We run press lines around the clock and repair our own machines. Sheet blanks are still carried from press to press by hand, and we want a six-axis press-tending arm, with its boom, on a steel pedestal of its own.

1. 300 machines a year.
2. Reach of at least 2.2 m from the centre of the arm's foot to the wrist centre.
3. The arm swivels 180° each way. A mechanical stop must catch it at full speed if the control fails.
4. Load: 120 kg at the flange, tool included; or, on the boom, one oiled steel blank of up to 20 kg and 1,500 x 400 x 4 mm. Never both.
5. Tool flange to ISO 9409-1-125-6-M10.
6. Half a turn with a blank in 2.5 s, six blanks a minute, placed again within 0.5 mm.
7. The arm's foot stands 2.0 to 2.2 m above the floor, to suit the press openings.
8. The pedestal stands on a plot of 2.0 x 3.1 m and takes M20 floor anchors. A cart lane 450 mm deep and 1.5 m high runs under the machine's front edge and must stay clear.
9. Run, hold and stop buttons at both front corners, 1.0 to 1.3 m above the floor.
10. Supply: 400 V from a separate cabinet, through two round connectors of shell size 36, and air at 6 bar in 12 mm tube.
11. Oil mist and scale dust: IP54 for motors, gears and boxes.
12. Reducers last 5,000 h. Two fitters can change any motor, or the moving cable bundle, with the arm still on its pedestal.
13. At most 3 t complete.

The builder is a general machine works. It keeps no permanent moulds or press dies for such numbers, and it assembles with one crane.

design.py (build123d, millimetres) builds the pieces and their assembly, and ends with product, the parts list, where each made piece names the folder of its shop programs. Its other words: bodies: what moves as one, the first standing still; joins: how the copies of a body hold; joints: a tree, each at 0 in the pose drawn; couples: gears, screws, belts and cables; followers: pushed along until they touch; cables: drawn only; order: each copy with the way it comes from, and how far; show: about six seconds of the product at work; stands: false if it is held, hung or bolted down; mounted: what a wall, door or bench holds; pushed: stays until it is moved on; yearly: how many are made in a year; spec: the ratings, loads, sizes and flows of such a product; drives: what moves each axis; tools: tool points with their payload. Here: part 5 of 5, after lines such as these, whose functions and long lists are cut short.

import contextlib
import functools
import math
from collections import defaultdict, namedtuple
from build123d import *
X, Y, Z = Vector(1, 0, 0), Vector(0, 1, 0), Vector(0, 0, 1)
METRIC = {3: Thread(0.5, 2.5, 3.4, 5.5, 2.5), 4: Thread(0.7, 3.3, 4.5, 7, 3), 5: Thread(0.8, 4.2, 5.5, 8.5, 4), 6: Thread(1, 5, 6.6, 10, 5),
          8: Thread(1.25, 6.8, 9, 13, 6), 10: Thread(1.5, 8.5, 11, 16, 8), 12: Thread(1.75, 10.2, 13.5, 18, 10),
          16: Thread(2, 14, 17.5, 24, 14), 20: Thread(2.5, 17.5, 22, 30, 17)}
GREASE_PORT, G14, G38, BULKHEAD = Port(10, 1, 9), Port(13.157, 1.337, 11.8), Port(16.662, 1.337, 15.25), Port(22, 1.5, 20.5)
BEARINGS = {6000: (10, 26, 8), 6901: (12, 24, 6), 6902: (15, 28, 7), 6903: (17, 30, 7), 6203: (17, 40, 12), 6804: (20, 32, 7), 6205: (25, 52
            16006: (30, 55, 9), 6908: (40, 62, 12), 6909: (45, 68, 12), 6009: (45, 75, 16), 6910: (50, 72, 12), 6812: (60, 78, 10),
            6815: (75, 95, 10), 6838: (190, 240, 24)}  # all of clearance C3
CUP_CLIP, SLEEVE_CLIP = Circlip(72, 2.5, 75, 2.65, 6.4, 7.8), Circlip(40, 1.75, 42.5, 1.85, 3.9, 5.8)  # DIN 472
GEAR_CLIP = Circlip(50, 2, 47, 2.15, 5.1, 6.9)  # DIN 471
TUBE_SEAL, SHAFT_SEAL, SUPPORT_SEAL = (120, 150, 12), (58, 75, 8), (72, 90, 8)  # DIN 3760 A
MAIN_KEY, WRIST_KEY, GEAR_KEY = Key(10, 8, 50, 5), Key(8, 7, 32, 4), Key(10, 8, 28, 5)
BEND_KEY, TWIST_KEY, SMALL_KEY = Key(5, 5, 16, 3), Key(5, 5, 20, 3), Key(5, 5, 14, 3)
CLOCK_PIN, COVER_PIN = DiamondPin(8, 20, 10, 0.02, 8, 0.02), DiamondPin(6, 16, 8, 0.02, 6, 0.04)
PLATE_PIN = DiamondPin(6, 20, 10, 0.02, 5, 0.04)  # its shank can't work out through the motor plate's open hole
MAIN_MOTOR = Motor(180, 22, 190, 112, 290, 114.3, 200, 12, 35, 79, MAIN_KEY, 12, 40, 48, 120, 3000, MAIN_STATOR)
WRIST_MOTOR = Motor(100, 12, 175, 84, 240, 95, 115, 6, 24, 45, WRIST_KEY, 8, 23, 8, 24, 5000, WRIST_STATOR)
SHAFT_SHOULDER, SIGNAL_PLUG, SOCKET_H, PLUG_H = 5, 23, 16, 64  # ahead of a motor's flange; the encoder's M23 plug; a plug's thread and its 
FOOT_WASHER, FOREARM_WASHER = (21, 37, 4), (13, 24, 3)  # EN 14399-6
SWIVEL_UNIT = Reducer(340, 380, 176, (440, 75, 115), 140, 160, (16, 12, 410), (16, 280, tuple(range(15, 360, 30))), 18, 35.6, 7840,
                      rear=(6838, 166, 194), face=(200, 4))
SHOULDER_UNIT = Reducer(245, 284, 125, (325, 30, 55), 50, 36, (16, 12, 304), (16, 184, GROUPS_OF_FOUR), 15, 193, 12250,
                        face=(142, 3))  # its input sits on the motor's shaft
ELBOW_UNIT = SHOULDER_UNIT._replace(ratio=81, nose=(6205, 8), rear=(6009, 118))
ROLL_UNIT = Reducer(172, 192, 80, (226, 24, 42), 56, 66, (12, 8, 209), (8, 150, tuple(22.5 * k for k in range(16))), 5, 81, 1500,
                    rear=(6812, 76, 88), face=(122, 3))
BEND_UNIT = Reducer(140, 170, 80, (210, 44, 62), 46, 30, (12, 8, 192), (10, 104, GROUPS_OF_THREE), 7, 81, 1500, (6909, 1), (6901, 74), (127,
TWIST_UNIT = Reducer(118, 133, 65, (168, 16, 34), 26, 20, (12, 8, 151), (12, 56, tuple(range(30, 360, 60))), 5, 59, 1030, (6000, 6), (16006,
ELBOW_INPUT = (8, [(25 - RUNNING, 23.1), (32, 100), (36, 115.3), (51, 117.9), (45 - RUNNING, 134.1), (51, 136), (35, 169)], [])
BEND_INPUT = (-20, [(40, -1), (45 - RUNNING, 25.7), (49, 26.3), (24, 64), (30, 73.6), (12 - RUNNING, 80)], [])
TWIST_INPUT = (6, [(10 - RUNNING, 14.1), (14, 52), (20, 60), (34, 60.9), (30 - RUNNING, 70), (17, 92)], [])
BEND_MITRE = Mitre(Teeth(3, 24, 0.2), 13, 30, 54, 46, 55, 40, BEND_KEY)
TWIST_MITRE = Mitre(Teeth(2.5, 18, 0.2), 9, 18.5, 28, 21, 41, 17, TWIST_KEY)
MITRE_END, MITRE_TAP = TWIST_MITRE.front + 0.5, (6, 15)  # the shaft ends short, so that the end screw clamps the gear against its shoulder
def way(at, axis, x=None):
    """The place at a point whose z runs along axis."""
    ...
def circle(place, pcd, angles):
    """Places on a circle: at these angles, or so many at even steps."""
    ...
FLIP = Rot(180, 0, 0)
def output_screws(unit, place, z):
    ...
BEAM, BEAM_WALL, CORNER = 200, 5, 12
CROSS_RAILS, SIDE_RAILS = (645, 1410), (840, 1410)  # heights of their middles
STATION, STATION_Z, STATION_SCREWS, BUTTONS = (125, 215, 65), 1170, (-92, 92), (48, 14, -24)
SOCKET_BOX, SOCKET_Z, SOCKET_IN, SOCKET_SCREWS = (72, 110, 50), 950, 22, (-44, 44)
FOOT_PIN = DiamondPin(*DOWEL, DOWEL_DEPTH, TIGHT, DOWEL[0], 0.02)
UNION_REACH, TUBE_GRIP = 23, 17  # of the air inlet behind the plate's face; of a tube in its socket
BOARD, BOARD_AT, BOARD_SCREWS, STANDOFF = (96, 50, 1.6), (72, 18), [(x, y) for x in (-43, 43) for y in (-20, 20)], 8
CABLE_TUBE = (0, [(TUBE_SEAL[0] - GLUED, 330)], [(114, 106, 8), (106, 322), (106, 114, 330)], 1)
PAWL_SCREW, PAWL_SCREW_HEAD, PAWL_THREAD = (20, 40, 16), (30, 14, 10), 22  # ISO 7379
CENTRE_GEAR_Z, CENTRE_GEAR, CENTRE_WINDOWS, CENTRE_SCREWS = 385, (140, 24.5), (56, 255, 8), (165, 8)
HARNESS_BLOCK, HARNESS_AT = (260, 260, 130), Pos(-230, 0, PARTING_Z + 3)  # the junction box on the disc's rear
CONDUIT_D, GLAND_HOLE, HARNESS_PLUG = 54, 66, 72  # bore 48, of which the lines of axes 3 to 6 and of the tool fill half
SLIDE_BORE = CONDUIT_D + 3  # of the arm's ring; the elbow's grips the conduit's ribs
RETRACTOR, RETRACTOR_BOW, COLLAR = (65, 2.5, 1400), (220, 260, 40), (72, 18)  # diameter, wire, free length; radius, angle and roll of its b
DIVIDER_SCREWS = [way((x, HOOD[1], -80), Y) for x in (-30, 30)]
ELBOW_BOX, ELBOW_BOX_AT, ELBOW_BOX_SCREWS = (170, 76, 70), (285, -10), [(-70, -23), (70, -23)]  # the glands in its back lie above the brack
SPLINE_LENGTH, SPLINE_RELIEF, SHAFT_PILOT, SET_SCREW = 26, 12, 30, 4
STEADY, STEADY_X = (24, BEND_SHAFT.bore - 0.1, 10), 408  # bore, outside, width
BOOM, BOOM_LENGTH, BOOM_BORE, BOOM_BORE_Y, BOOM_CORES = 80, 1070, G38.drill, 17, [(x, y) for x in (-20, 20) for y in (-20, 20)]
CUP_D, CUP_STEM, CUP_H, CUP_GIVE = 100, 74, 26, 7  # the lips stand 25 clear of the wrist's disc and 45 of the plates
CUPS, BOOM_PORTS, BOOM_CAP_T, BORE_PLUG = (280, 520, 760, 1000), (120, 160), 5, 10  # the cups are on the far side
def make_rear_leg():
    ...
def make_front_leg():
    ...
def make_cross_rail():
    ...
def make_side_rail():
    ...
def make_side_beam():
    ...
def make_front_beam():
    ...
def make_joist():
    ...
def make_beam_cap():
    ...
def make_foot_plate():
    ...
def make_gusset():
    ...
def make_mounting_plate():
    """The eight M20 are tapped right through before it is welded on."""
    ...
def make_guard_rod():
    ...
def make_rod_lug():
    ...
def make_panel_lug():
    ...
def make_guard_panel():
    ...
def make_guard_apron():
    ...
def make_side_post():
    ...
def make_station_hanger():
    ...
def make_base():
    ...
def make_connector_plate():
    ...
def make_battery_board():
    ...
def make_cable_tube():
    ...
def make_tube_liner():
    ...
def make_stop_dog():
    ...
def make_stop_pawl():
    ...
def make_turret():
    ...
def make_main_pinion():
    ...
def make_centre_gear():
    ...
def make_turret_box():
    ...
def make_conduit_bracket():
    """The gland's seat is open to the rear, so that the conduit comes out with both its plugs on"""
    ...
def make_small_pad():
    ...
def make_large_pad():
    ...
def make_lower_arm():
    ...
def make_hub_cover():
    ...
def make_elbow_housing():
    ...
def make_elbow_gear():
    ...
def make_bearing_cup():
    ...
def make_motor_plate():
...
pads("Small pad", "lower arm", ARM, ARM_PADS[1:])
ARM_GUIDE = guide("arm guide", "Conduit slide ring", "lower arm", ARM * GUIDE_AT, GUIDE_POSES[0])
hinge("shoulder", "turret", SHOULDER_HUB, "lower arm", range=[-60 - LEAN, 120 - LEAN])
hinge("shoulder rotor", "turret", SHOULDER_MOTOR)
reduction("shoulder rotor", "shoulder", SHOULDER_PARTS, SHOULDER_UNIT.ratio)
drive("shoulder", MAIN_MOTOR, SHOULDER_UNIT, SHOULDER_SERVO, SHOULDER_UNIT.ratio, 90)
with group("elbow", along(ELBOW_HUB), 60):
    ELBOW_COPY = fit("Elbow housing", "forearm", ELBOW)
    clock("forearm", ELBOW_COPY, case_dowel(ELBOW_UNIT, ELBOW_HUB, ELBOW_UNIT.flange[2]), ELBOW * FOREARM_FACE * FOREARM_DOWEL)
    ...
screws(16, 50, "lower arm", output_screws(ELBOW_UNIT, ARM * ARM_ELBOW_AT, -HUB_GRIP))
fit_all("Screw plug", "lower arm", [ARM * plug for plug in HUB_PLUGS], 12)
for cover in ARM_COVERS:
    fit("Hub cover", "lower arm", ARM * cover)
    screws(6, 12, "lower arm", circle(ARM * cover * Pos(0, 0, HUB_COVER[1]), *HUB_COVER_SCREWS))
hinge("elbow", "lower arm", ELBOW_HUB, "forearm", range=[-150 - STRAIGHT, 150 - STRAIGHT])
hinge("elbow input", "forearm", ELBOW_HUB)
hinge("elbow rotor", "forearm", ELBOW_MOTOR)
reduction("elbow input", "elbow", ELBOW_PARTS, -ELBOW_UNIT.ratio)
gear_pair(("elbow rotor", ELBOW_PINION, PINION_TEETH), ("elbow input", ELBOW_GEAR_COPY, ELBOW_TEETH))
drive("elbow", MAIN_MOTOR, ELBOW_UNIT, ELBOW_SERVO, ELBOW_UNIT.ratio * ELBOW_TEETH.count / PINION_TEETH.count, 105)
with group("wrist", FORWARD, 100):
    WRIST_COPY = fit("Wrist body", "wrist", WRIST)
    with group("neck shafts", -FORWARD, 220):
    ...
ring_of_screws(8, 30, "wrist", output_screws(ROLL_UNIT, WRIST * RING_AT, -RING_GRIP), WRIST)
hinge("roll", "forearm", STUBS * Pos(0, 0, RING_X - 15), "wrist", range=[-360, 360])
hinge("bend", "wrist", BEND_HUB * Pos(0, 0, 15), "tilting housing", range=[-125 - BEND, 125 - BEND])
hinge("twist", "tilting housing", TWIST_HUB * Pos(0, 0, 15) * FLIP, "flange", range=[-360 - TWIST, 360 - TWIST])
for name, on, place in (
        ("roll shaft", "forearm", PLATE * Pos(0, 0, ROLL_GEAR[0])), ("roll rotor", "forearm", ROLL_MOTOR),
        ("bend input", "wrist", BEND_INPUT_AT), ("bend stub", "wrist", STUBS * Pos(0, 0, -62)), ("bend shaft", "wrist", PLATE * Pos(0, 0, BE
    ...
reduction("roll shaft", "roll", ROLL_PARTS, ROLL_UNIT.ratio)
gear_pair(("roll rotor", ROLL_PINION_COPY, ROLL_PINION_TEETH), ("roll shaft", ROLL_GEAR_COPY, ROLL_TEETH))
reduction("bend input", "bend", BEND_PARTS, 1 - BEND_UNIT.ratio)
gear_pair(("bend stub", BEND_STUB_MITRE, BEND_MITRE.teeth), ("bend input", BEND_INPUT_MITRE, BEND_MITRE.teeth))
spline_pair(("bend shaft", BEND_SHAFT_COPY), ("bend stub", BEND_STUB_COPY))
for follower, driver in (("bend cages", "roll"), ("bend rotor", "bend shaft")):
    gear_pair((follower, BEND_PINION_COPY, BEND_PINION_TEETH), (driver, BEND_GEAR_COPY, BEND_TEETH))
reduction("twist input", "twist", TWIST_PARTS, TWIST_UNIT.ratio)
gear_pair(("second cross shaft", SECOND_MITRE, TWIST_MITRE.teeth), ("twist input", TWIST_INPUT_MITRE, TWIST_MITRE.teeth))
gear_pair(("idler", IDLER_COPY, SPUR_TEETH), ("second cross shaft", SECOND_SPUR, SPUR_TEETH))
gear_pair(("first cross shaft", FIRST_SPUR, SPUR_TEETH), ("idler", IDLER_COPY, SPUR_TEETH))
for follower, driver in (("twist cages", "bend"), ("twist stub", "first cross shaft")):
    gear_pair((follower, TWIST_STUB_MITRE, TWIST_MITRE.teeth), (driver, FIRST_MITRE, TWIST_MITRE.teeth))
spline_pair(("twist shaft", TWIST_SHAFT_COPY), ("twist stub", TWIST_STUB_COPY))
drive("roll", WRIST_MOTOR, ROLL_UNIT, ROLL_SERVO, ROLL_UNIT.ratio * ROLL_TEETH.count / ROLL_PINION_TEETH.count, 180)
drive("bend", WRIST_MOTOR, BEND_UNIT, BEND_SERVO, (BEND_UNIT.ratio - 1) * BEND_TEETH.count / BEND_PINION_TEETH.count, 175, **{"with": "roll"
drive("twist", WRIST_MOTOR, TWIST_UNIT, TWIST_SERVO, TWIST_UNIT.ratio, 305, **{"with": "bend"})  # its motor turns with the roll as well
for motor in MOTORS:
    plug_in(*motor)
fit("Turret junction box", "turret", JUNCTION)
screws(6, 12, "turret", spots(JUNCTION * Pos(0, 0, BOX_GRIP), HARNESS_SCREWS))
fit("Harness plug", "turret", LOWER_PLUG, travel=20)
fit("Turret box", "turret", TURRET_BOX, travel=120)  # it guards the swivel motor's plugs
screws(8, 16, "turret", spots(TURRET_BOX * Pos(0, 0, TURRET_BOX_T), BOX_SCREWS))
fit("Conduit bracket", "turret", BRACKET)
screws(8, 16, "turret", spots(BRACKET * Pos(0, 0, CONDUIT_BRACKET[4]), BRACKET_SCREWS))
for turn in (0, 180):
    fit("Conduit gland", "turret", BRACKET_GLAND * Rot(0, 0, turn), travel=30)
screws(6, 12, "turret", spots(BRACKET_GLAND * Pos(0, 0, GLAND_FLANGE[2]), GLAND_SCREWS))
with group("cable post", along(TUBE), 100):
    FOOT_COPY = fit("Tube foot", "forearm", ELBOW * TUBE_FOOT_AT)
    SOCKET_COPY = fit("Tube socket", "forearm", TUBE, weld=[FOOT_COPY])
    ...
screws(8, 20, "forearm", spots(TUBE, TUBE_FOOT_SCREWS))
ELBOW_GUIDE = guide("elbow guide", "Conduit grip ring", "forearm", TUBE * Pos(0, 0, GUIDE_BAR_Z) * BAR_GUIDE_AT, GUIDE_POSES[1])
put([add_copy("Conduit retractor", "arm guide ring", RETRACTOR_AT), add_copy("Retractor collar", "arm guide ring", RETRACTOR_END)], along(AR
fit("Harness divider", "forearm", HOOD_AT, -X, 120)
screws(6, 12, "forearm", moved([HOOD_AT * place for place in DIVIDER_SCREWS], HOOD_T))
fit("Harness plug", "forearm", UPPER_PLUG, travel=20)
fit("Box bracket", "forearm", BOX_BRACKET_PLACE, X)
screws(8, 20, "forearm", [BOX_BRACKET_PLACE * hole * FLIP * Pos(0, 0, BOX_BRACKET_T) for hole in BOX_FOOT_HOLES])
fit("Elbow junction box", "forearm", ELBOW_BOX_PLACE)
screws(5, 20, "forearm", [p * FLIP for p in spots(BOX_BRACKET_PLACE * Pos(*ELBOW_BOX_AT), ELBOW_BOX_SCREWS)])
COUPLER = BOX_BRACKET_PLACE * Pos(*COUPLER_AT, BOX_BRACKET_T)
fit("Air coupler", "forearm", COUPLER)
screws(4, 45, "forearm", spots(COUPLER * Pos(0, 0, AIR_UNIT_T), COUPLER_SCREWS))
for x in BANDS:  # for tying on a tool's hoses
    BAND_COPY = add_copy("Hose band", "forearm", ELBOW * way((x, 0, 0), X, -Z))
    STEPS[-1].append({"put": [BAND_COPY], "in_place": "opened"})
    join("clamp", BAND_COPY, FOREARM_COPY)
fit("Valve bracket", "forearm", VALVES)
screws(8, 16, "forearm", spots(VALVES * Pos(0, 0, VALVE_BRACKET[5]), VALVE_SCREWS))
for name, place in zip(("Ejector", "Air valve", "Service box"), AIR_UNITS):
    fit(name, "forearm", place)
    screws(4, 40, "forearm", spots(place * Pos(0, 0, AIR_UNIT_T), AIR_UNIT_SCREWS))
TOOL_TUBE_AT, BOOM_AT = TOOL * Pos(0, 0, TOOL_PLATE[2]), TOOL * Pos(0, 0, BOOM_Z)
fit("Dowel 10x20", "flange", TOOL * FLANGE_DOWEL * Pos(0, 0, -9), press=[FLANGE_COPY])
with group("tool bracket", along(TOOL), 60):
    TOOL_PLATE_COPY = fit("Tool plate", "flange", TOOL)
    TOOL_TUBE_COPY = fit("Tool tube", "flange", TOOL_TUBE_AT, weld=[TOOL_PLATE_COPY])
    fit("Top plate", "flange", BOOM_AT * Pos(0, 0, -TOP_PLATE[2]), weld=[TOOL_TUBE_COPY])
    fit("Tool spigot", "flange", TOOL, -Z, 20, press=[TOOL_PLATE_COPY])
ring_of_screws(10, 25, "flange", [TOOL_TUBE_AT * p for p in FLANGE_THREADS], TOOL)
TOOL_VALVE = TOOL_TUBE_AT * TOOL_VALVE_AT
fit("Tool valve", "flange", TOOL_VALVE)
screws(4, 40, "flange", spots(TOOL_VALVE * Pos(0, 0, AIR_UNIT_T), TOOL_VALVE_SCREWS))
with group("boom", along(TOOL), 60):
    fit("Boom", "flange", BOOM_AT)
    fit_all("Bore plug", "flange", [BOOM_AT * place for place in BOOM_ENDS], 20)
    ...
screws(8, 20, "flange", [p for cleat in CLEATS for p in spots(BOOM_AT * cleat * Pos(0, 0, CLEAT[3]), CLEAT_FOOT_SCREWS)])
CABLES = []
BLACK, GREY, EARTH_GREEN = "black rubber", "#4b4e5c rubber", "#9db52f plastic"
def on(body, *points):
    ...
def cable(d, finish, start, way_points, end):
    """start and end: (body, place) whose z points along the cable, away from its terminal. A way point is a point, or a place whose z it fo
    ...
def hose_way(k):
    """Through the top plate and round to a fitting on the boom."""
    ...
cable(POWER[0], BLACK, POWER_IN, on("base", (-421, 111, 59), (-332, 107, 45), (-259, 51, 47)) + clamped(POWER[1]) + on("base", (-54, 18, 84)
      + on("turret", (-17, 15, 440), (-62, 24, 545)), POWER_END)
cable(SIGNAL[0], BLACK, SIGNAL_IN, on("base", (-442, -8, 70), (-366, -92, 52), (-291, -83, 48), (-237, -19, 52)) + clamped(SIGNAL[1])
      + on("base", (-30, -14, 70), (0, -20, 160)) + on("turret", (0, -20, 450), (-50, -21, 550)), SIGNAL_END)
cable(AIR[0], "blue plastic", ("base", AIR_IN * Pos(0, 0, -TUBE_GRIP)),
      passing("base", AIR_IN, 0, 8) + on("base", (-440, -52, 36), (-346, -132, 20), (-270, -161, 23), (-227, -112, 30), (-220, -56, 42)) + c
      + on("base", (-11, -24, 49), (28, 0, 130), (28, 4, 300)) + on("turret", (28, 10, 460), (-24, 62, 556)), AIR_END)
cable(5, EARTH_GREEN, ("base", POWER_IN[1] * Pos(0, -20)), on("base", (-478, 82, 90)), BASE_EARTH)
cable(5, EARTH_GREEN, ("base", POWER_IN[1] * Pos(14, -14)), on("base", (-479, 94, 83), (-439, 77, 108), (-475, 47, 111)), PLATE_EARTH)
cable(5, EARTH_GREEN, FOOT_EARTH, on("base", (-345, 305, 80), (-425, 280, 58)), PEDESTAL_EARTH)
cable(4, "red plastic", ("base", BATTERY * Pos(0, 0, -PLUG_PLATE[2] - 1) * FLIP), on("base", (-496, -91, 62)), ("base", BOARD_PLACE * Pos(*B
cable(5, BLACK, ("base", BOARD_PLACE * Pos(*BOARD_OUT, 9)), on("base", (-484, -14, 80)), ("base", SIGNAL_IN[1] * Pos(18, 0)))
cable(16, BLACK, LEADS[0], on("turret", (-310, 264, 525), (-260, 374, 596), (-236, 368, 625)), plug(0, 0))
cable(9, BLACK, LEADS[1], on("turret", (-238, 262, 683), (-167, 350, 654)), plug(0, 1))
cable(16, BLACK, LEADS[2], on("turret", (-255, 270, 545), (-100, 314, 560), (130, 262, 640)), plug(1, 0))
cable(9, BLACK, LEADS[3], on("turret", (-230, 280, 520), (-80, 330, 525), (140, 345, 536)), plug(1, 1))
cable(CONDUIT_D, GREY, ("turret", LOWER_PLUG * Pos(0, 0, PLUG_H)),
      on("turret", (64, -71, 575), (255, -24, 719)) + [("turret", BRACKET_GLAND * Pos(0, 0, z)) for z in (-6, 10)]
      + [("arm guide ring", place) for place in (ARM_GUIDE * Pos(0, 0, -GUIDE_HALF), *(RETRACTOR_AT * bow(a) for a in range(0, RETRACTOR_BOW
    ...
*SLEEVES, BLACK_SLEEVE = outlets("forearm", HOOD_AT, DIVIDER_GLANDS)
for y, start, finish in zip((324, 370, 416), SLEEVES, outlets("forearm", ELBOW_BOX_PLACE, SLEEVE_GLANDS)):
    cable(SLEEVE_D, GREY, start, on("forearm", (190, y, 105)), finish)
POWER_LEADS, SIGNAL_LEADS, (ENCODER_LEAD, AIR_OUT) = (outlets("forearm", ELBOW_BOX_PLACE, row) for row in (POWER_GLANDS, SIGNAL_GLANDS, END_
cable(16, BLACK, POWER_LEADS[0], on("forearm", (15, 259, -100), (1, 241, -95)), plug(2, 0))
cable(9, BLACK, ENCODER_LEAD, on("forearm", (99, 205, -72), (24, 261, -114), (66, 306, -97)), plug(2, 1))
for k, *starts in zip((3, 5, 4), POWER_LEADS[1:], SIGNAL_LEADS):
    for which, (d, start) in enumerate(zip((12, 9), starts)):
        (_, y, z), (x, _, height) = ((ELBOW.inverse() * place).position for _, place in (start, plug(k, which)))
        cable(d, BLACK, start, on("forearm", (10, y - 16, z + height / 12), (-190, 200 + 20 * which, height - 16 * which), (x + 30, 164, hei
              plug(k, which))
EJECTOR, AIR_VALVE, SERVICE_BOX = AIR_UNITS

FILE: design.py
cable(14, "#5c5a5c rubber", BLACK_SLEEVE,
      on("forearm", (88, 432, 200), (70, 462, 9), (69, 440, -169), (103, 278, -426), (152, 212, -494), (212, 146, -498),
         (299, 80, -386), (350, 85, -236), (400, 118, -23), (463, 104, 129)), ("forearm", SERVICE_BOX * SERVICE_IN))
for d, start, finish in ((8, SERVICE_BOX * SERVICE_AIR, AIR_VALVE * VALVE_IN), (8, AIR_VALVE * VALVE_OUT, EJECTOR * EJECTOR_IN),
                         (5, SERVICE_BOX * SERVICE_LEADS[0], EJECTOR * EJECTOR_LEAD), (5, SERVICE_BOX * SERVICE_LEADS[1], AIR_VALVE * VALVE_COIL)):
    cable(d, BLACK, ("forearm", start), [], ("forearm", finish))
# To the tool: air in the yellow hose, the valve's lead in the pale one, vacuum and blow-off in the orange ones
cable(12, BLACK, AIR_OUT, [], ("forearm", COUPLER * COUPLER_IN))
cable(14, "#d8b46a rubber", ("forearm", COUPLER * COUPLER_OUT),
      on("forearm", (122, 184, -270), (94, 278, -481), (78, 368, -666), (72, 368, -785), (84, 299, -836), (123, 197, -776), (185, 175, -620),
         (236, 176, -504), (368, 116, -418), (650, 74, -401), (854, 72, -390), (1095, 103, -328))
      + on("tilting housing", (-248, 99, -35), (-56, 70, -112), (114, 45, -132)) + on("flange", (-3, -125, -10), (10, -85, 140)),
      ("flange", TOOL_VALVE * TOOL_VALVE_IN))
cable(12, "#cfc6b4 rubber", ("forearm", SERVICE_BOX * SERVICE_LEADS[2]),
      on("forearm", (582, 76, 246), (660, 86, 294), (730, 64, 318), (812, 20, 310), (906, -140, 204), (1012, -200, 4))
      + on("tilting housing", (-65, -195, -13), (48, -189, -85)) + on("flange", (-163, -99, -19), (-76, -96, 130)), ("flange", TOOL_VALVE * TOOL_VALVE_COIL))
cable(10, "#e0956e rubber", ("forearm", EJECTOR * EJECTOR_OUT), on("forearm", (800, 10, 290), (900, -130, 190), (1010, -185, 0))
      + on("tilting housing", (-70, -180, -20), (42, -171, -88)) + on("flange", (-179, -73, -27), (-135, -87, 176), (-128, -90, 440), (-105, -20, 535))
      + hose_way(0), ("flange", BOOM_AT * BOOM_INLETS[0] * Pos(0, 0, 21)))
cable(10, "#e0956e rubber", ("flange", TOOL_VALVE * TOOL_VALVE_OUT), on("flange", (40, -58, 500), (72, 10, 535)) + hose_way(1),
      ("flange", BOOM_AT * BOOM_INLETS[1] * Pos(0, 0, 21)))
# Each station's lead climbs its hanger, crosses the cart lane under the beams and comes down the front leg to its socket box
for s, station, socket in zip(SIDES, STATIONS, SOCKETS):
    cable(14, "#3c3836 rubber", ("base", station * way((-s * 44, STATION[1] / 2, 22), Y)),
          [("base", way((s * x, y, z), run)) for x, y, z, run in ((691, -460, 1450, Z), (691, -460, 1735, Z), (691, -340, 1855, Y),
                                                                  (713, 48, 1855, Y), (713, 168, 1735, -Z))],
          ("base", socket * way((0, SOCKET_BOX[1] / 2, 22), Y)))
RAIL_TOP = CROSS_RAILS[0] + BEAM / 2 + 11
cable(14, "#3c3836 rubber", ("base", SOCKETS[0] * way((SOCKET_BOX[0] / 2, 0, 22), X)),
      [("base", Vector(*p)) for p in ((-580, 210, 780), (-450, 262, RAIL_TOP + 2), (-300, 280, RAIL_TOP), (0, 290, RAIL_TOP),
                                      (300, 280, RAIL_TOP), (450, 262, RAIL_TOP + 2), (580, 210, 780))],
      ("base", SOCKETS[1] * way((-SOCKET_BOX[0] / 2, 0, 22), -X)))

if __name__ == "__main__":
    assembly = Compound(children=[
        *copies("Foot plate", make_foot_plate()),  # Foot plate
        *copies("Front leg", make_front_leg()),  # Front leg
        *copies("Rear leg", make_rear_leg()),  # Rear leg
        *copies("Cross rail", make_cross_rail()),  # Cross rail
        *copies("Side rail", make_side_rail()),  # Side rail
        *copies("Side beam", make_side_beam()),  # Side beam
        *copies("Front beam", make_front_beam()),  # Front beam
        *copies("Joist", make_joist()),  # Joist
        *copies("Beam cap", make_beam_cap()),  # Beam cap
        *copies("Gusset", make_gusset()),  # Gusset
        *copies("Mounting plate", make_mounting_plate()),  # Mounting plate
        *copies("Side post", make_side_post()),  # Side post
        *copies("Station hanger", make_station_hanger()),  # Station hanger
        *copies("Guard rod", make_guard_rod()),  # Guard rod
        *copies("Panel lug", make_panel_lug()),  # Panel lug
        *copies("Guard panel", make_guard_panel()),  # Guard panel
        *copies("Guard apron", make_guard_apron()),  # Guard apron
        *copies("Rod lug", make_rod_lug()),  # Rod lug
        *copies("Push-button station", make_station()),  # Push-button station
        *copies("Start button", make_button()),  # Start button
        *copies("Stop button", make_button()),  # Stop button
        *copies("Socket box", make_socket_box()),  # Socket box
        *copies("Screw M5x10", make_screw(5, 10)),  # Screw M5x10
        *copies("Dowel 20x45", make_dowel(20, 45)),  # Dowel 20x45
        *copies("Diamond pin", make_diamond_pin(*FOOT_PIN)),  # Diamond pin
        *copies("Turret", make_turret()),  # Turret
        *copies("Diamond pin 8x20", make_diamond_pin(*CLOCK_PIN)),  # Diamond pin 8x20
        *copies("Stop pawl", make_stop_pawl()),  # Stop pawl
        *copies("Pawl screw", make_shoulder_screw()),  # Pawl screw
        *copies("Swivel reducer input", make_swivel_input()),  # Swivel reducer input
        *copies("Swivel reducer crank", reducer_crank(SWIVEL_UNIT)),  # Swivel reducer crank

        *copies("Swivel reducer carrier", reducer_carrier(SWIVEL_UNIT)),  # Swivel reducer carrier
        *copies("Swivel reducer front disc", reducer_disc(SWIVEL_UNIT, 1)),  # Swivel reducer front disc
        *copies("Swivel reducer rear disc", reducer_disc(SWIVEL_UNIT, -1)),  # Swivel reducer rear disc
        *copies("Swivel reducer case", reducer_case(SWIVEL_UNIT)),  # Swivel reducer case
        *copies("Swivel reducer bearing", reducer_bearing(SWIVEL_UNIT)),  # Swivel reducer bearing
        *copies("Swivel reducer input bearing", input_bearing(SWIVEL_UNIT.rear[0])),  # Swivel reducer input bearing
        *copies("Swivel reducer seal", reducer_seal(SWIVEL_UNIT)),  # Swivel reducer seal
        *copies("Swivel reducer O-ring", o_ring(SWIVEL_UNIT.body, seal_z(SWIVEL_UNIT))),  # Swivel reducer O-ring
        *copies("Swivel reducer face O-ring", face_ring(SWIVEL_UNIT)),  # Swivel reducer face O-ring
        *copies("Centre gear", make_centre_gear()),  # Centre gear
        *copies("Screw M10x40", make_screw(10, 40)),  # Screw M10x40
        *copies("Screw M12x60", make_screw(12, 60)),  # Screw M12x60
        *copies("Base", make_base()),  # Base
        *copies("Cable tube", make_cable_tube()),  # Cable tube
        *copies("Tube liner", make_tube_liner()),  # Tube liner
        *copies("Stop dog", make_stop_dog()),  # Stop dog
        *copies("Trunk clamp", make_trunk_clamp()),  # Trunk clamp
        *copies("Screw M6x45", make_screw(6, 45)),  # Screw M6x45
        *copies("Connector plate", make_connector_plate()),  # Connector plate
        *copies("Base socket", make_base_socket()),  # Base socket
        *copies("Screw M4x10", make_screw(4, 10)),  # Screw M4x10
        *copies("Air inlet", make_bulkhead_union()),  # Air inlet
        *copies("Earth lug", make_earth_lug()),  # Earth lug
        *copies("Screw M5x6", make_screw(5, 6)),  # Screw M5x6
        *copies("Battery", make_battery()),  # Battery
        *copies("Screw M4x8", make_screw(4, 8)),  # Screw M4x8
        *copies("Standoff", make_standoff()),  # Standoff
        *copies("Battery board", make_battery_board()),  # Battery board
        *copies("Screw M3x6", make_screw(3, 6)),  # Screw M3x6
        *copies("Screw M6x16", make_screw(6, 16)),  # Screw M6x16
        *copies("Screw M16x60", make_screw(16, 60)),  # Screw M16x60
        *copies("Tube seal", lip_seal(CABLE_TUBE[1][0][0], *TUBE_SEAL[1:])),  # Tube seal
        *copies("Foot washer", ring(*FOOT_WASHER[:2], 0, FOOT_WASHER[2])),  # Foot washer
        *copies("Screw M20x75", make_screw(20, 75)),  # Screw M20x75
        *copies("Main motor stator", motor_stator(MAIN_MOTOR)),  # Main motor stator
        *copies("Main motor rotor", motor_rotor(MAIN_MOTOR)),  # Main motor rotor
        *copies("Main motor frame", motor_frame(MAIN_MOTOR)),  # Main motor frame
        *copies("Main motor cap", motor_cap(MAIN_MOTOR)),  # Main motor cap
        *copies("Main motor brake", motor_brake(MAIN_MOTOR)),  # Main motor brake
        *copies("Main motor encoder", motor_encoder(MAIN_MOTOR)),  # Main motor encoder
        *copies("Main motor O-ring", o_ring(MAIN_MOTOR.pilot, -pilot_depth(MAIN_MOTOR) / 2)),  # Main motor O-ring
        *copies("Main motor bearing", motor_bearing(MAIN_MOTOR)),  # Main motor bearing
        *copies("Main motor key", make_key(MAIN_KEY)),  # Main motor key
        *copies("Main pinion", make_main_pinion()),  # Main pinion
        *copies("End washer M12", make_end_washer_m12()),  # End washer M12
        *copies("Screw M12x30", make_screw(12, 30)),  # Screw M12x30
        *copies("Screw M12x40", make_screw(12, 40)),  # Screw M12x40
        *copies("Grease nipple", make_grease_nipple()),  # Grease nipple
        *copies("Screw plug", make_screw_plug()),  # Screw plug
        *copies("Shoulder reducer input", make_shoulder_input()),  # Shoulder reducer input
        *copies("Shoulder reducer crank", reducer_crank(SHOULDER_UNIT)),  # Shoulder reducer crank
        *copies("Shoulder reducer carrier", reducer_carrier(SHOULDER_UNIT)),  # Shoulder reducer carrier
        *copies("Shoulder reducer front disc", reducer_disc(SHOULDER_UNIT, 1)),  # Shoulder reducer front disc
        *copies("Shoulder reducer rear disc", reducer_disc(SHOULDER_UNIT, -1)),  # Shoulder reducer rear disc
        *copies("Shoulder reducer case", reducer_case(SHOULDER_UNIT)),  # Shoulder reducer case
        *copies("Shoulder reducer bearing", reducer_bearing(SHOULDER_UNIT)),  # Shoulder reducer bearing
        *copies("Shoulder reducer seal", reducer_seal(SHOULDER_UNIT)),  # Shoulder reducer seal
        *copies("Shoulder reducer O-ring", o_ring(SHOULDER_UNIT.body, seal_z(SHOULDER_UNIT))),  # Shoulder reducer O-ring
        *copies("Shoulder reducer face O-ring", face_ring(SHOULDER_UNIT)),  # Shoulder reducer face O-ring
        *copies("Screw M12x45", make_screw(12, 45)),  # Screw M12x45
        *copies("Screw M12x55", make_screw(12, 55)),  # Screw M12x55
        *copies("Small pad", make_small_pad()),  # Small pad
        *copies("Sunk screw M5x10", make_sunk_screw(5, 10)),  # Sunk screw M5x10
        *copies("Lower arm", make_lower_arm()),  # Lower arm
        *copies("Screw M16x50", make_screw(16, 50)),  # Screw M16x50
        *copies("Large pad", make_large_pad()),  # Large pad
        *copies("Conduit gland", make_conduit_gland()),  # Conduit gland
        *copies("Conduit guide", make_conduit_guide()),  # Conduit guide
        *copies("Conduit guide fork", make_guide_fork()),  # Conduit guide fork
        *copies("Conduit slide ring", make_guide_ring(SLIDE_BORE)),  # Conduit slide ring
        *copies("Conduit grip ring", make_guide_ring(CONDUIT_D)),  # Conduit grip ring
        *copies("Conduit retractor", make_retractor()),  # Conduit retractor
        *copies("Retractor collar", make_retractor_collar()),  # Retractor collar
        *copies("Elbow housing", make_elbow_housing()),  # Elbow housing
        *copies("Elbow reducer input", keyed_input(ELBOW_INPUT, GEAR_KEY, ELBOW_INPUT_KEY)),  # Elbow reducer input
        *copies("Elbow reducer crank", reducer_crank(ELBOW_UNIT)),  # Elbow reducer crank
        *copies("Elbow reducer carrier", reducer_carrier(ELBOW_UNIT)),  # Elbow reducer carrier
        *copies("Elbow reducer front disc", reducer_disc(ELBOW_UNIT, 1)),  # Elbow reducer front disc
        *copies("Elbow reducer rear disc", reducer_disc(ELBOW_UNIT, -1)),  # Elbow reducer rear disc
        *copies("Elbow reducer case", reducer_case(ELBOW_UNIT)),  # Elbow reducer case
        *copies("Elbow reducer bearing", reducer_bearing(ELBOW_UNIT)),  # Elbow reducer bearing
        *copies("Elbow reducer nose bearing", input_bearing(ELBOW_UNIT.nose[0])),  # Elbow reducer nose bearing
        *copies("Elbow reducer input bearing", input_bearing(ELBOW_UNIT.rear[0])),  # Elbow reducer input bearing
        *copies("Elbow reducer seal", reducer_seal(ELBOW_UNIT)),  # Elbow reducer seal
        *copies("Elbow reducer O-ring", o_ring(ELBOW_UNIT.body, seal_z(ELBOW_UNIT))),  # Elbow reducer O-ring
        *copies("Elbow reducer face O-ring", face_ring(ELBOW_UNIT)),  # Elbow reducer face O-ring
        *copies("Elbow gear key", make_key(GEAR_KEY)),  # Elbow gear key
        *copies("Elbow gear", make_elbow_gear()),  # Elbow gear
        *copies("Dowel 6x20", make_dowel(6, 20)),  # Dowel 6x20
        *copies("Diamond pin 6x20", make_diamond_pin(*PLATE_PIN)),  # Diamond pin 6x20
        *copies("Motor plate", make_motor_plate()),  # Motor plate
        *copies("Bearing cup", make_bearing_cup()),  # Bearing cup
        *copies("Cup circlip", make_circlip(CUP_CLIP)),  # Cup circlip
        *copies("Gear circlip", make_circlip(GEAR_CLIP)),  # Gear circlip
        *copies("Wrist motor stator", motor_stator(WRIST_MOTOR)),  # Wrist motor stator
        *copies("Wrist motor rotor", motor_rotor(WRIST_MOTOR)),  # Wrist motor rotor
        *copies("Wrist motor frame", motor_frame(WRIST_MOTOR)),  # Wrist motor frame
        *copies("Wrist motor cap", motor_cap(WRIST_MOTOR)),  # Wrist motor cap
        *copies("Wrist motor brake", motor_brake(WRIST_MOTOR)),  # Wrist motor brake
        *copies("Wrist motor encoder", motor_encoder(WRIST_MOTOR)),  # Wrist motor encoder
        *copies("Wrist motor O-ring", o_ring(WRIST_MOTOR.pilot, -pilot_depth(WRIST_MOTOR) / 2)),  # Wrist motor O-ring
        *copies("Wrist motor bearing", motor_bearing(WRIST_MOTOR)),  # Wrist motor bearing
        *copies("Wrist motor key", make_key(WRIST_KEY)),  # Wrist motor key
        *copies("Coupling", make_coupling()),  # Coupling
        *copies("Set screw M4x6", make_set_screw(6)),  # Set screw M4x6
        *copies("Twist shaft", make_twist_shaft()),  # Twist shaft
        *copies("Steady ring", make_steady_ring()),  # Steady ring
        *copies("Screw M6x25", make_screw(6, 25)),  # Screw M6x25
        *copies("Bend gear", make_bend_gear()),  # Bend gear
        *copies("Bearing 6910 inner", inner_ring(*BEARINGS[6910])),  # Bearing 6910 inner
        *copies("Bearing 6910 outer", outer_ring(*BEARINGS[6910])),  # Bearing 6910 outer
        *copies("Bend shaft", make_bend_shaft()),  # Bend shaft
        *copies("Bend pinion", make_bend_pinion()),  # Bend pinion
        *copies("End washer M8", make_end_washer_m8()),  # End washer M8
        *copies("Screw M8x25", make_screw(8, 25)),  # Screw M8x25
        *copies("Roll gear", make_roll_gear()),  # Roll gear
        *copies("Roll shaft", make_roll_shaft()),  # Roll shaft
        *copies("Seal sleeve", make_seal_sleeve()),  # Seal sleeve
        *copies("Bearing 6812 inner", inner_ring(*BEARINGS[6812])),  # Bearing 6812 inner
        *copies("Bearing 6812 outer", outer_ring(*BEARINGS[6812])),  # Bearing 6812 outer
        *copies("Roll pinion", make_roll_pinion()),  # Roll pinion
        *copies("Forearm", make_forearm()),  # Forearm
        *copies("Shaft seal", lip_seal(*SHAFT_SEAL)),  # Shaft seal
        *copies("Forearm washer", ring(*FOREARM_WASHER[:2], 0, FOREARM_WASHER[2])),  # Forearm washer
        *copies("Screw M12x50", make_screw(12, 50)),  # Screw M12x50
        *copies("Roll reducer input", make_roll_input()),  # Roll reducer input
        *copies("Roll reducer crank", reducer_crank(ROLL_UNIT)),  # Roll reducer crank
        *copies("Roll reducer carrier", reducer_carrier(ROLL_UNIT)),  # Roll reducer carrier
        *copies("Roll reducer front disc", reducer_disc(ROLL_UNIT, 1)),  # Roll reducer front disc
        *copies("Roll reducer rear disc", reducer_disc(ROLL_UNIT, -1)),  # Roll reducer rear disc
        *copies("Roll reducer case", reducer_case(ROLL_UNIT)),  # Roll reducer case
        *copies("Roll reducer bearing", reducer_bearing(ROLL_UNIT)),  # Roll reducer bearing
        *copies("Roll reducer input bearing", input_bearing(ROLL_UNIT.rear[0])),  # Roll reducer input bearing
        *copies("Roll reducer seal", reducer_seal(ROLL_UNIT)),  # Roll reducer seal
        *copies("Roll reducer O-ring", o_ring(ROLL_UNIT.body, seal_z(ROLL_UNIT))),  # Roll reducer O-ring
        *copies("Roll reducer face O-ring", face_ring(ROLL_UNIT)),  # Roll reducer face O-ring
        *copies("Screw M8x35", make_screw(8, 35)),  # Screw M8x35
        *copies("Hub cover", make_hub_cover()),  # Hub cover
        *copies("Screw M6x12", make_screw(6, 12)),  # Screw M6x12
        *copies("Wrist body", make_wrist_body()),  # Wrist body
        *copies("Neck sleeve", make_neck_sleeve()),  # Neck sleeve
        *copies("Bearing 6908 inner", inner_ring(*BEARINGS[6908])),  # Bearing 6908 inner
        *copies("Bearing 6908 outer", outer_ring(*BEARINGS[6908])),  # Bearing 6908 outer
        *copies("Bend stub", make_bend_stub()),  # Bend stub
        *copies("Bearing 6804 inner", inner_ring(*BEARINGS[6804])),  # Bearing 6804 inner
        *copies("Bearing 6804 outer", outer_ring(*BEARINGS[6804])),  # Bearing 6804 outer
        *copies("Bearing 6903 inner", inner_ring(*BEARINGS[6903])),  # Bearing 6903 inner
        *copies("Bearing 6903 outer", outer_ring(*BEARINGS[6903])),  # Bearing 6903 outer
        *copies("Twist stub", make_twist_stub()),  # Twist stub
        *copies("Small key", make_key(SMALL_KEY)),  # Small key
        *copies("Twist mitre key", make_key(TWIST_KEY)),  # Twist mitre key
        *copies("Bend mitre key", make_key(BEND_KEY)),  # Bend mitre key
        *copies("Bend mitre gear", make_mitre(BEND_MITRE)),  # Bend mitre gear
        *copies("Twist mitre gear", make_mitre(TWIST_MITRE)),  # Twist mitre gear
        *copies("End washer M6", make_end_washer_m6()),  # End washer M6
        *copies("Button screw M6x16", make_button_screw(6, 16)),  # Button screw M6x16
        *copies("Screw M5x12", make_screw(5, 12)),  # Screw M5x12
        *copies("Tilting housing", make_tilting_housing()),  # Tilting housing
        *copies("Support seal", lip_seal(*SUPPORT_SEAL)),  # Support seal
        *copies("Gear sleeve", make_gear_sleeve()),  # Gear sleeve
        *copies("Bearing 6203 inner", inner_ring(*BEARINGS[6203])),  # Bearing 6203 inner
        *copies("Bearing 6203 outer", outer_ring(*BEARINGS[6203])),  # Bearing 6203 outer
        *copies("Sleeve circlip", make_circlip(SLEEVE_CLIP)),  # Sleeve circlip
        *copies("Bearing 6902 inner", inner_ring(*BEARINGS[6902])),  # Bearing 6902 inner
        *copies("Bearing 6902 outer", outer_ring(*BEARINGS[6902])),  # Bearing 6902 outer
        *copies("Cross shaft", make_cross_shaft()),  # Cross shaft
        *copies("Bearing 6815 inner", inner_ring(*BEARINGS[6815])),  # Bearing 6815 inner
        *copies("Bearing 6815 outer", outer_ring(*BEARINGS[6815])),  # Bearing 6815 outer
        *copies("Screw M5x30", make_screw(5, 30)),  # Screw M5x30
        *copies("Bend reducer input", keyed_input(BEND_INPUT, BEND_KEY, BEND_INPUT_KEY)),  # Bend reducer input
        *copies("Bend reducer crank", reducer_crank(BEND_UNIT)),  # Bend reducer crank
        *copies("Bend reducer carrier", reducer_carrier(BEND_UNIT)),  # Bend reducer carrier
        *copies("Bend reducer front disc", reducer_disc(BEND_UNIT, 1)),  # Bend reducer front disc
        *copies("Bend reducer rear disc", reducer_disc(BEND_UNIT, -1)),  # Bend reducer rear disc
        *copies("Bend reducer case", reducer_case(BEND_UNIT)),  # Bend reducer case
        *copies("Bend reducer bearing", reducer_bearing(BEND_UNIT)),  # Bend reducer bearing
        *copies("Bend reducer nose bearing", input_bearing(BEND_UNIT.nose[0])),  # Bend reducer nose bearing
        *copies("Bend reducer input bearing", input_bearing(BEND_UNIT.rear[0])),  # Bend reducer input bearing
        *copies("Bend reducer seal", reducer_seal(BEND_UNIT)),  # Bend reducer seal
        *copies("Bend reducer O-ring", o_ring(BEND_UNIT.body, seal_z(BEND_UNIT))),  # Bend reducer O-ring
        *copies("Bend reducer face O-ring", face_ring(BEND_UNIT)),  # Bend reducer face O-ring
        *copies("Screw M10x80", make_screw(10, 80)),  # Screw M10x80
        *copies("Round cover", make_round_cover()),  # Round cover
        *copies("Screw M8x45", make_screw(8, 45)),  # Screw M8x45
        *copies("Twist reducer input", keyed_input(TWIST_INPUT, TWIST_KEY, TWIST_INPUT_KEY)),  # Twist reducer input
        *copies("Twist reducer crank", reducer_crank(TWIST_UNIT)),  # Twist reducer crank
        *copies("Twist reducer carrier", reducer_carrier(TWIST_UNIT)),  # Twist reducer carrier
        *copies("Twist reducer front disc", reducer_disc(TWIST_UNIT, 1)),  # Twist reducer front disc
        *copies("Twist reducer rear disc", reducer_disc(TWIST_UNIT, -1)),  # Twist reducer rear disc
        *copies("Twist reducer case", reducer_case(TWIST_UNIT)),  # Twist reducer case
        *copies("Twist reducer bearing", reducer_bearing(TWIST_UNIT)),  # Twist reducer bearing
        *copies("Twist reducer nose bearing", input_bearing(TWIST_UNIT.nose[0])),  # Twist reducer nose bearing
        *copies("Twist reducer input bearing", input_bearing(TWIST_UNIT.rear[0])),  # Twist reducer input bearing
        *copies("Twist reducer seal", reducer_seal(TWIST_UNIT)),  # Twist reducer seal
        *copies("Twist reducer O-ring", o_ring(TWIST_UNIT.body, seal_z(TWIST_UNIT))),  # Twist reducer O-ring
        *copies("Dowel 6x16", make_dowel(6, 16)),  # Dowel 6x16
        *copies("Diamond pin 6x16", make_diamond_pin(*COVER_PIN)),  # Diamond pin 6x16
        *copies("Spur gear", make_spur_gear()),  # Spur gear
        *copies("Idler", make_idler()),  # Idler
        *copies("Side cover", make_side_cover()),  # Side cover
        *copies("Screw M5x20", make_screw(5, 20)),  # Screw M5x20
        *copies("Tool flange", make_tool_flange()),  # Tool flange
        *copies("Screw M12x25", make_screw(12, 25)),  # Screw M12x25
        *copies("Screw M8x30", make_screw(8, 30)),  # Screw M8x30
        *copies("Power plug M40", make_plug(40)),  # Power plug M40
        *copies("Signal plug M23", make_plug(23)),  # Signal plug M23
        *copies("Power plug M23", make_plug(23)),  # Power plug M23
        *copies("Turret box", make_turret_box()),  # Turret box
        *copies("Turret junction box", make_turret_junction_box()),  # Turret junction box
        *copies("Screw M8x16", make_screw(8, 16)),  # Screw M8x16
        *copies("Conduit bracket", make_conduit_bracket()),  # Conduit bracket
        *copies("Tube foot", make_tube_foot()),  # Tube foot
        *copies("Tube socket", make_tube_socket()),  # Tube socket
        *copies("Bent tube", make_bent_tube()),  # Bent tube
        *copies("Guide bar", make_guide_bar()),  # Guide bar
        *copies("Hood back", make_hood_back()),  # Hood back
        *copies("Hood cheek", make_hood_cheek()),  # Hood cheek
        *copies("Hood roof", make_hood_roof()),  # Hood roof
        *copies("Harness divider", make_divider()),  # Harness divider
        *copies("Harness plug", make_plug(HARNESS_PLUG)),  # Harness plug
        *copies("Screw M8x20", make_screw(8, 20)),  # Screw M8x20
        *copies("Box bracket", make_box_bracket()),  # Box bracket
        *copies("Elbow junction box", make_elbow_junction_box()),  # Elbow junction box
        *copies("Air coupler", make_air_coupler()),  # Air coupler
        *copies("Hose band", make_hose_band()),  # Hose band
        *copies("Screw M4x45", make_screw(4, 45)),  # Screw M4x45
        *copies("Valve bracket", make_valve_bracket()),  # Valve bracket
        *copies("Ejector", make_ejector()),  # Ejector
        *copies("Screw M4x40", make_screw(4, 40)),  # Screw M4x40
        *copies("Air valve", make_air_valve()),  # Air valve
        *copies("Service box", make_service_box()),  # Service box
        *copies("Dowel 10x20", make_dowel(10, 20)),  # Dowel 10x20
        *copies("Tool plate", make_tool_plate()),  # Tool plate
        *copies("Tool spigot", make_tool_spigot()),  # Tool spigot
        *copies("Tool tube", make_tool_tube()),  # Tool tube
        *copies("Top plate", make_top_plate()),  # Top plate
        *copies("Screw M10x25", make_screw(10, 25)),  # Screw M10x25
        *copies("Tool valve", make_tool_valve()),  # Tool valve
        *copies("Boom", make_boom()),  # Boom
        *copies("Bore plug", make_bore_plug()),  # Bore plug
        *copies("Cleat", make_cleat()),  # Cleat
        *copies("Boom cap", make_boom_cap()),  # Boom cap
        *copies("Cup fitting", make_cup_fitting()),  # Cup fitting
        *copies("Suction cup", make_cup()),  # Suction cup
        *copies("Boom fitting", make_air_fitting(G14, 10)),  # Boom fitting
    ])

S235, GEAR_STEEL, SHAFT_STEEL, C45 = "mild steel S235", "case-hardening steel 16MnCr5", "alloy steel 42CrMo4", "steel C45"
WHITE, CREAM, DARK, BRIGHT = "#f1eee6 paint", "#e6dcc4 paint", "#3a3d44 paint", "bright steel"
PIECES = {}


def made(material, finish, *names):
    PIECES.update({name: {"folder": name.lower().replace(" ", "_"), "material": material, "finish": finish} for name in names})


def bought(name, sold_as, material, finish, grams, threads=None):
    PIECES[name] = {"bought": sold_as, "material": material, "finish": finish, "grams": round(grams, 1), **({"threads": threads} if threads else {})}


def thread(place, d, pitch, start, end, male=False):
    return {"male": male, "d": d, "pitch": pitch, "from": listed((place * Pos(0, 0, start)).position), "to": listed((place * Pos(0, 0, end)).position)}


def tapped(places, size, depth):
    return [thread(place, size, METRIC[size].pitch, 0, -depth) for place in places]


made(S235, CREAM, "Front leg", "Rear leg", "Cross rail", "Side rail", "Side beam", "Front beam", "Joist", "Beam cap", "Gusset", "Station hanger")
made(S235, "#a8703f paint", "Mounting plate")
made(S235, "#a6a6b0 paint", "Guard panel", "Guard apron")
made(S235, "#d5dae2 paint", "Side post")
made(S235, "#4a4642 paint", "Foot plate", "Guard rod", "Rod lug", "Panel lug", "Top plate")
made(S235, WHITE, "Connector plate", "Conduit bracket", "Hub cover", "Box bracket")
made(S235, WHITE, "Tube foot", "Tube socket", "Bent tube", "Hood back", "Hood cheek", "Hood roof", "Guide bar")
made(S235, "#c4b8a8 paint", "Turret box", "Valve bracket")
made(S235, "#8a6558 paint", "Small pad", "Large pad")
made(S235, "#d3a93f paint", "Tool plate", "Tool tube")
made(S235, "zinc steel", "Cleat")
made("structural steel S355", "zinc steel", "Stop dog")
made(SHAFT_STEEL, "zinc steel", "Stop pawl")
made(SHAFT_STEEL, "blackened steel", "End washer M12", "End washer M8", "End washer M6")
made("acetal (POM)", "black plastic", "Tube liner")
made("cast iron", WHITE, "Base")
made("ductile iron", WHITE, "Turret", "Lower arm", "Wrist body")
made("aluminium A356", WHITE, "Elbow housing", "Forearm", "Tilting housing")
made("aluminium 6061-T6", WHITE, "Motor plate", "Side cover", "Round cover")
made("aluminium 6061-T6", "aluminium", "Boom cap")
made("aluminium 6063-T6", "#6f7fa3 paint", "Boom")
made(GEAR_STEEL, BRIGHT, "Main pinion", "Centre gear", "Elbow gear", "Roll pinion", "Bend pinion", "Roll gear", "Bend gear", "Spur gear", "Idler", "Seal sleeve")
made(SHAFT_STEEL, BRIGHT, "Roll shaft", "Bend shaft", "Twist shaft", "Coupling", "Bend stub", "Twist stub", "Cross shaft", "Tool flange")
made(C45, BRIGHT, "Cable tube", "Neck sleeve", "Gear sleeve", "Bearing cup", "Tool spigot")
made("FR4", "green plastic", "Battery board")

for name in PLACES:
    kind, size = name.rsplit(" ", 1) if " " in name else (name, "")
    standard = {"Screw": "ISO4762", "Sunk screw": "ISO10642", "Button screw": "ISO7380", "Set screw": "ISO4026", "Dowel": "ISO2338"}.get(kind)
    if standard and size != "plug":
        PIECES[name] = {"bought": f"{standard} {size}"}
for number, grams in ((6804, 0), (6902, 0), (6903, 0), (6203, 0), (6908, 110), (6910, 130), (6812, 105), (6815, 150)):
    for part, share in (("inner", 0.3), ("outer", 0.7)):
        name = f"Bearing {number} {part}"
        bought(name, "deep-groove ball bearing {}-2RS C3, {} x {} x {}".format(number, *BEARINGS[number]), "bearing steel 100Cr6", BRIGHT, share * grams)
        if not grams:
            PIECES[name] = {"bought": f"BEARING {number}"}
for name, sizes, rubber, grams in (("Tube seal", TUBE_SEAL, "nbr", 110), ("Shaft seal", SHAFT_SEAL, "fkm", 28), ("Support seal", SUPPORT_SEAL, "nbr", 32)):
    bought(name, "rotary shaft seal {} x {} x {}, type A, {}".format(*sizes, rubber), "rubber", "black rubber", grams)
for name, clip, kind, grams in (("Cup", CUP_CLIP, "bore circlip DIN 472", 22), ("Sleeve", SLEEVE_CLIP, "bore circlip DIN 472", 5),
                                ("Gear", GEAR_CLIP, "shaft circlip DIN 471", 10)):
    bought(f"{name} circlip", f"{kind} {clip.d} x {clip.t}, groove {clip.groove} x {clip.slot}", "spring steel", "blackened spring steel", grams)
for name, key in (("Main motor", MAIN_KEY), ("Wrist motor", WRIST_KEY), ("Elbow gear", GEAR_KEY), ("Bend mitre", BEND_KEY),
                  ("Twist mitre", TWIST_KEY), ("Small", SMALL_KEY)):
    bought(f"{name} key", f"parallel key DIN6885 A {key.w} x {key.h} x {key.length}, steel C45", C45, BRIGHT, 0.0074 * key.w * key.h * key.length)
for name, mitre, grams, threads in (("Bend", BEND_MITRE, 310, [thread(BEND_MITRE_SCREW, SET_SCREW, METRIC[SET_SCREW].pitch, 0, 6.5)]),
                                    ("Twist", TWIST_MITRE, 100, None)):
    bought(f"{name} mitre gear", f"mitre gear, module {mitre.teeth.module}, {mitre.teeth.count} teeth, case-hardened and ground, bore {mitre.bore} with keyway",
           GEAR_STEEL, BRIGHT, grams, threads)
for name, sizes, grams in (("Foot", FOOT_WASHER, 23), ("Forearm", FOREARM_WASHER, 7.5)):
    bought(f"{name} washer", "hardened washer EN14399-6 M{}, {} x {} x {}".format(sizes[0] - 1, *sizes), C45, "blackened steel", grams)
bought("Steady ring", "slit guide ring {:g} x {:g} x {:g}, bronze-filled PTFE".format(*STEADY), "PTFE", "#6b5138 plastic", 4.8)
REDUCER_PARTS = ("case", "carrier", "front disc", "rear disc", "crank", "input", "bearing", "seal", "O-ring", "input bearing", "nose bearing")
for name, unit, kind, weights in (("Swivel", SWIVEL_UNIT, "hollow ", (40000, 46000, 7400, 7400, 1250, 8400, 2400, 180, 18, 2300)),
                                  ("Shoulder", SHOULDER_UNIT, "", (16300, 20500, 3200, 3200, 930, 1200, 1050, 75, 13)),
                                  ("Elbow", ELBOW_UNIT, "", (18500, 20500, 3200, 3200, 930, 1150, 1050, 75, 13, 245, 130)),
                                  ("Roll", ROLL_UNIT, "hollow ", (5200, 6800, 820, 820, 210, 420, 160, 12, 2.3, 105)),
                                  ("Bend", BEND_UNIT, "", (5600, 3800, 560, 560, 180, 690, 180, 13, 2, 11, 130)),
                                  ("Twist", TWIST_UNIT, "", (2650, 2700, 335, 335, 118, 160, 90, 6.5, 1.6, 85, 19))):
    threads = {"case": [thread(port, *GREASE_PORT[:2], 0, -10) for port in case_ports(unit)],
               "carrier": unit is not BEND_UNIT and tapped(output_screws(unit, Location(), 0), unit.out[0], output_depth(unit)),
               "input": {"Swivel": tapped(circle(CENTRE_GEAR_SEAT, *CENTRE_SCREWS), 10, 20), "Elbow": tapped([ELBOW_INPUT_END], 12, 30),
                         "Twist": tapped([TWIST_INPUT_END], *MITRE_TAP)}.get(name)}
    face = [("face O-ring", 0.003 * unit.face[0] * unit.face[1] ** 2)] if unit.face else []
    for part, grams in (*zip(REDUCER_PARTS, weights), *face):
        soft = part.endswith(("seal", "O-ring"))
        bought(f"{name} reducer {part}", f"{kind}two-stage cycloidal reducer, flange {unit.flange[0]}, ratio {unit.ratio}, with main bearings",
               "rubber NBR" if soft else "bearing steel 100Cr6",
               "black rubber" if soft else BRIGHT if part != "case" else "blackened steel" if unit.body > 200 else WHITE, grams, threads.get(part))
for name, motor, power, rpm, kilograms in (("Main", MAIN_MOTOR, 5, 1000, 30), ("Wrist", WRIST_MOTOR, 2.5, 3000, 7.5)):
    sockets = motor_sockets(motor)
    threads = {"frame": [thread(sockets[0], motor.plug, 1, 2, SOCKET_H, True)], "cap": [thread(sockets[1], SIGNAL_PLUG, 1, 2, SOCKET_H, True)],
               "rotor": tapped([Pos(0, 0, -motor.reach) * FLIP], motor.end_screw, 30)}
    for part, material, finish, share in (("frame", "aluminium A380", DARK, 0.24), ("cap", "aluminium A380", DARK, 0.02),
                                          ("stator", "copper", "copper", 0.35), ("rotor", C45, BRIGHT, 0.22),
                                          ("brake", C45, "blackened steel", 0.13), ("encoder", "PC", "red plastic", 0.015),
                                          ("bearing", "bearing steel 100Cr6", BRIGHT, 0.012), ("O-ring", "rubber NBR", "black rubber", 0.0002)):
        bought(f"{name} motor {part}", f"AC servo motor {motor.square} frame{', many-pole' * (motor is MAIN_MOTOR)}, 400 V, {power} kW, {motor.torque} N m at {rpm} rpm, {motor.rpm} rpm at most, "
               "with 24 V brake and absolute encoder", material, finish, 1000 * kilograms * share, threads.get(part))
for name, size, rating, grams in (("Power plug M40", 40, "6 poles, 600 V 70 A", 260),
                                  ("Power plug M23", 23, "6 poles, 600 V 30 A", 110), ("Signal plug M23", 23, "12 poles", 100)):
    bought(name, f"keyed round plug M{size}, {rating}", "zinc", DARK, grams, [thread(Location(), size, 1, 3, SOCKET_H)])
# The power socket and the signal socket differ in their inserts and keying
bought("Base socket", "keyed flange socket, shell size 36, 700 V", "aluminium A380", "#55604a paint", 260)
bought("Earth lug", "ring terminal M5 for 6 mm2, upright, with toothed face", "copper", "nickel", 3.5)
bought("Trunk clamp", "cable clamp block for lines of 26, 16 and 12, two M6", "PA6", "black plastic", 60)
bought("Hose band", "worm-drive hose clip DIN3017 A, band 12 wide, for 160 to 180", "stainless steel", "stainless steel", 62)
PIECES["Hose band"]["flexible"] = True
bought("Battery", "lithium battery pack 3.6 V 5 Ah in a holder with lid, gasket and leads", "ABS", "black plastic", 60)
bought("Standoff", "brass board pillar M3 x 8 with stud", "brass", "brass", 1.8,
       [thread(Location(), 3, 0.5, -0.75, -6, True), thread(Location(), 3, 0.5, STANDOFF, STANDOFF - 6)])
bought("Grease nipple", "cone-head grease nipple M10x1", "zinc steel", "zinc steel", 6.1, [thread(Location(), *GREASE_PORT[:2], 0, -5.5, True)])
bought("Screw plug", "screw plug DIN908 M10x1, steel, hexagon socket 5", S235, "zinc steel", 7.3, [thread(Location(), *GREASE_PORT[:2], -1.5, -8, True)])
bought("Air inlet", "bulkhead union M22x1.5, push-in for 12 mm air tube at both ends, 10 bar", "brass", "nickel", 70,
       [thread(Location(), *BULKHEAD[:2], 0, 3 - UNION_REACH, True)])
bought("Boom fitting", "air hose connector G1/4 for 10 mm tube, 10 bar", "brass", "nickel", 28, [thread(Location(), *G14[:2], 0, -7, True)])
SUCTION_CUP = f"flat vacuum suction cup {CUP_D} mm with inner support for oiled sheet, nitrile, on a G1/4 stem with flow valve, 350 N pull and 210 N shear at 0.6 bar"
bought("Cup fitting", SUCTION_CUP, "aluminium 6061-T6", "aluminium", 120, [thread(Location(), *G14[:2], 0, 11, True)])
bought("Suction cup", SUCTION_CUP, "nitrile rubber", "black rubber", 85)
bought("Bore plug", "pipe plug DIN906 R3/8, steel, hexagon socket 8, with thread sealant", S235,
       "zinc steel", 14, [thread(Location(), *G38[:2], 0, -BORE_PLUG, True)])
bought("Conduit gland", f"half of a split flange gland for corrugated conduit {CONDUIT_D}", "PA6-GF30", "black plastic", 50)
for name, material, finish, grams in (("Conduit guide", "aluminium A380", DARK, 200), ("Conduit guide fork", "aluminium A380", DARK, 200),
                                      ("Conduit slide ring", "PA6", "black plastic", 100), ("Conduit grip ring", "PA6", "black plastic", 110)):
    bought(name, f"gimballed holder with an opening ring, sliding or gripping, for conduit {CONDUIT_D}", material, finish, grams)
for name, material, finish, grams in (("Conduit retractor", "spring steel", "blackened spring steel", 420), ("Retractor collar", "PA6", "black plastic", 36)):
    bought(name, "conduit return spring with its end collar, {} x {} x {}, 55 coils, 0.03 N/mm".format(*RETRACTOR), material, finish, grams)
bought("Diamond pin", "diamond locating pin 20 x 45, hardened", C45, BRIGHT, 88)
for pin, grams in ((CLOCK_PIN, 6.1), (PLATE_PIN, 3), (COVER_PIN, 2.7)):
    bought(f"Diamond pin {pin.d}x{pin.length}", f"diamond locating pin {pin.d} x {pin.length}, hardened and ground, shank p6, head {pin.head - pin.play:g}",
           C45, BRIGHT, grams)
bought("Pawl screw", "shoulder screw ISO7379 {} x {}, M{}, class 12.9".format(*PAWL_SCREW), SHAFT_STEEL, "blackened steel", 205,
       [thread(Location(), PAWL_SCREW[2], METRIC[PAWL_SCREW[2]].pitch, 0, -PAWL_THREAD, True)])
for name, finish, grams in (("Push-button station", "#8b8b90 paint", 1100), ("Start button", "#1f4a3c plastic", 12), ("Stop button", "#8c2432 plastic", 12)):
    bought(name, "push-button station, run, hold and stop, 24 V, in a steel box", "PC" if grams < 100 else S235, finish, grams)
bought("Socket box", "outlet box with a socket for the cabinet's stop loop, 24 V", S235, "#a9abb0 paint", 380)
bought("Turret junction box", "junction box {} x {} x {} with two terminal rails, partition, socket and glands, IP54".format(*HARNESS_BLOCK),
       "aluminium A380", WHITE, 5200, [thread(HARNESS_BOX * TRUNK_GLANDS[0][0], HARNESS_PLUG, 2, 0, 2 - SOCKET_H, True)])
bought("Elbow junction box", "junction box {} x {} x {} with glands, for unbroken leads, IP54".format(*ELBOW_BOX), "aluminium A380", WHITE, 950,
       tapped([Pos(*p) * FLIP for p in ELBOW_BOX_SCREWS], 5, 12))
bought("Harness divider", "conduit distributor with a keyed socket and four outlets, IP54", "PA6", "black plastic", 650,
       [thread(DIVIDER_SOCKET[0][0], HARNESS_PLUG, 2, 0, 2 - SOCKET_H, True), *tapped(DIVIDER_SCREWS, 6, 12)])
bought("Harness plug", f"keyed modular plug for conduit {CONDUIT_D}, with inserts for power (600 V 70 A), signals and air", "aluminium A380", DARK, 520,
       [thread(Location(), HARNESS_PLUG, 2, 3, SOCKET_H)])
bought("Air coupler", "quick coupler for 14 mm hose on a block, self-sealing, 10 bar", "aluminium 6061-T6", "aluminium", 210)
bought("Ejector", "vacuum ejector with silencer, check valve and 24 V vacuum switch, 6 bar, 85% vacuum", "aluminium 6061-T6", "#c58f4e paint", 320)
bought("Air valve", "pneumatic solenoid valve 3/2, G1/4, 24 V DC 3 W, closed at rest", "aluminium A380", "#a9aaa6 paint", 380)
bought("Service box", "air filter G1/4 and 24 V terminals in one box, 10 bar", "PC", "#23262c plastic", 180)
bought("Tool valve", "blow-off solenoid valve 2/2 with throttle, G1/4, 24 V DC 3 W, closed at rest", "aluminium A380", "#a39d96 paint", 750)


def swung(fork, eye):
    """How the conduit turns the arm's guide."""
    return {"arm guide fork": fork, "arm guide ring": eye}

product = {
    "name": "Six-axis press-tending arm on a steel pedestal",
    "yearly": 300,
    "pieces": PIECES,
    "bodies": dict(BODIES),
    "joins": JOINS,
    "joints": JOINTS,
    "couples": COUPLES,
    "followers": [{"joint": "stop pawl", "between": [PAWL_COPY, DOG_COPY], "pushed": True}],
    "drives": DRIVES,
    # Either load, never both: the bare arm bears 120 kg at its flange, tool included (6,100 N m at the shoulder);
    # with this tool it bears a blank of 20 kg at the middle of the cups (560 N m at the bend, 4,900 at the shoulder).
    # The one row of cups takes long narrow blanks, to 1,500 x 400 x 4, and holds them against 45 N m of roll.
    "tools": [{"on": FLANGE_COPY, "at": listed(TOOL.position), "payload_kg": 120},
              {"on": "Boom-1", "at": listed((BOOM_AT * Pos(0, BOOM / 2 + CUP_STEM + CUP_H, sum(CUPS) / len(CUPS))).position), "payload_kg": 20}],
    "cables": CABLES,
    "order": STEPS[0],
    "show": [{"move": {"swivel": -55, "shoulder": 12, "elbow": 14, "bend": -82, "twist": 165, **swung(-4, 4)}, "seconds": 1.6},
             {"move": {"shoulder": 34, "elbow": 4, "bend": -70, **swung(-6, 18)}, "seconds": 1.2},
             {"move": {"shoulder": 5, "elbow": 20, "bend": -83, **swung(-3, 6)}, "seconds": 0.8},
             {"move": {"swivel": 130, "roll": 180, "bend": -117, "twist": -15}, "seconds": 2.6},
             {"move": {"shoulder": 34, "elbow": 4, "bend": -130, **swung(-6, 18)}, "seconds": 0.9},
             {"move": {"swivel": 0, "shoulder": 0, "elbow": 0, "roll": 0, "bend": 0, "twist": 0, **swung(0, 0)}, "seconds": 1.8}],
    "stands": False,
    "mounted": FEET,  # by four anchors each, which are the floor's and aren't drawn
    # IP54 holds for motors, gear rooms and boxes; the cable way through the base is open and drains
    # The flows are vacuum: "bar" is the pressure under the air's
    "spec": {"grams": 2400000, "volts": 400, "ip": 54, "mates": [[FLANGE_COPY, "PCD 125"]],
             "flows": [{"of": "air", "bar": 0.85, "in": listed((BOOM_AT * cup * Pos(0, 0, 5)).position),
                        "out": listed((BOOM_AT * BOOM_INLETS[0] * Pos(0, 0, 2)).position), "bore": 5} for cup in CUP_PLACES]},
}
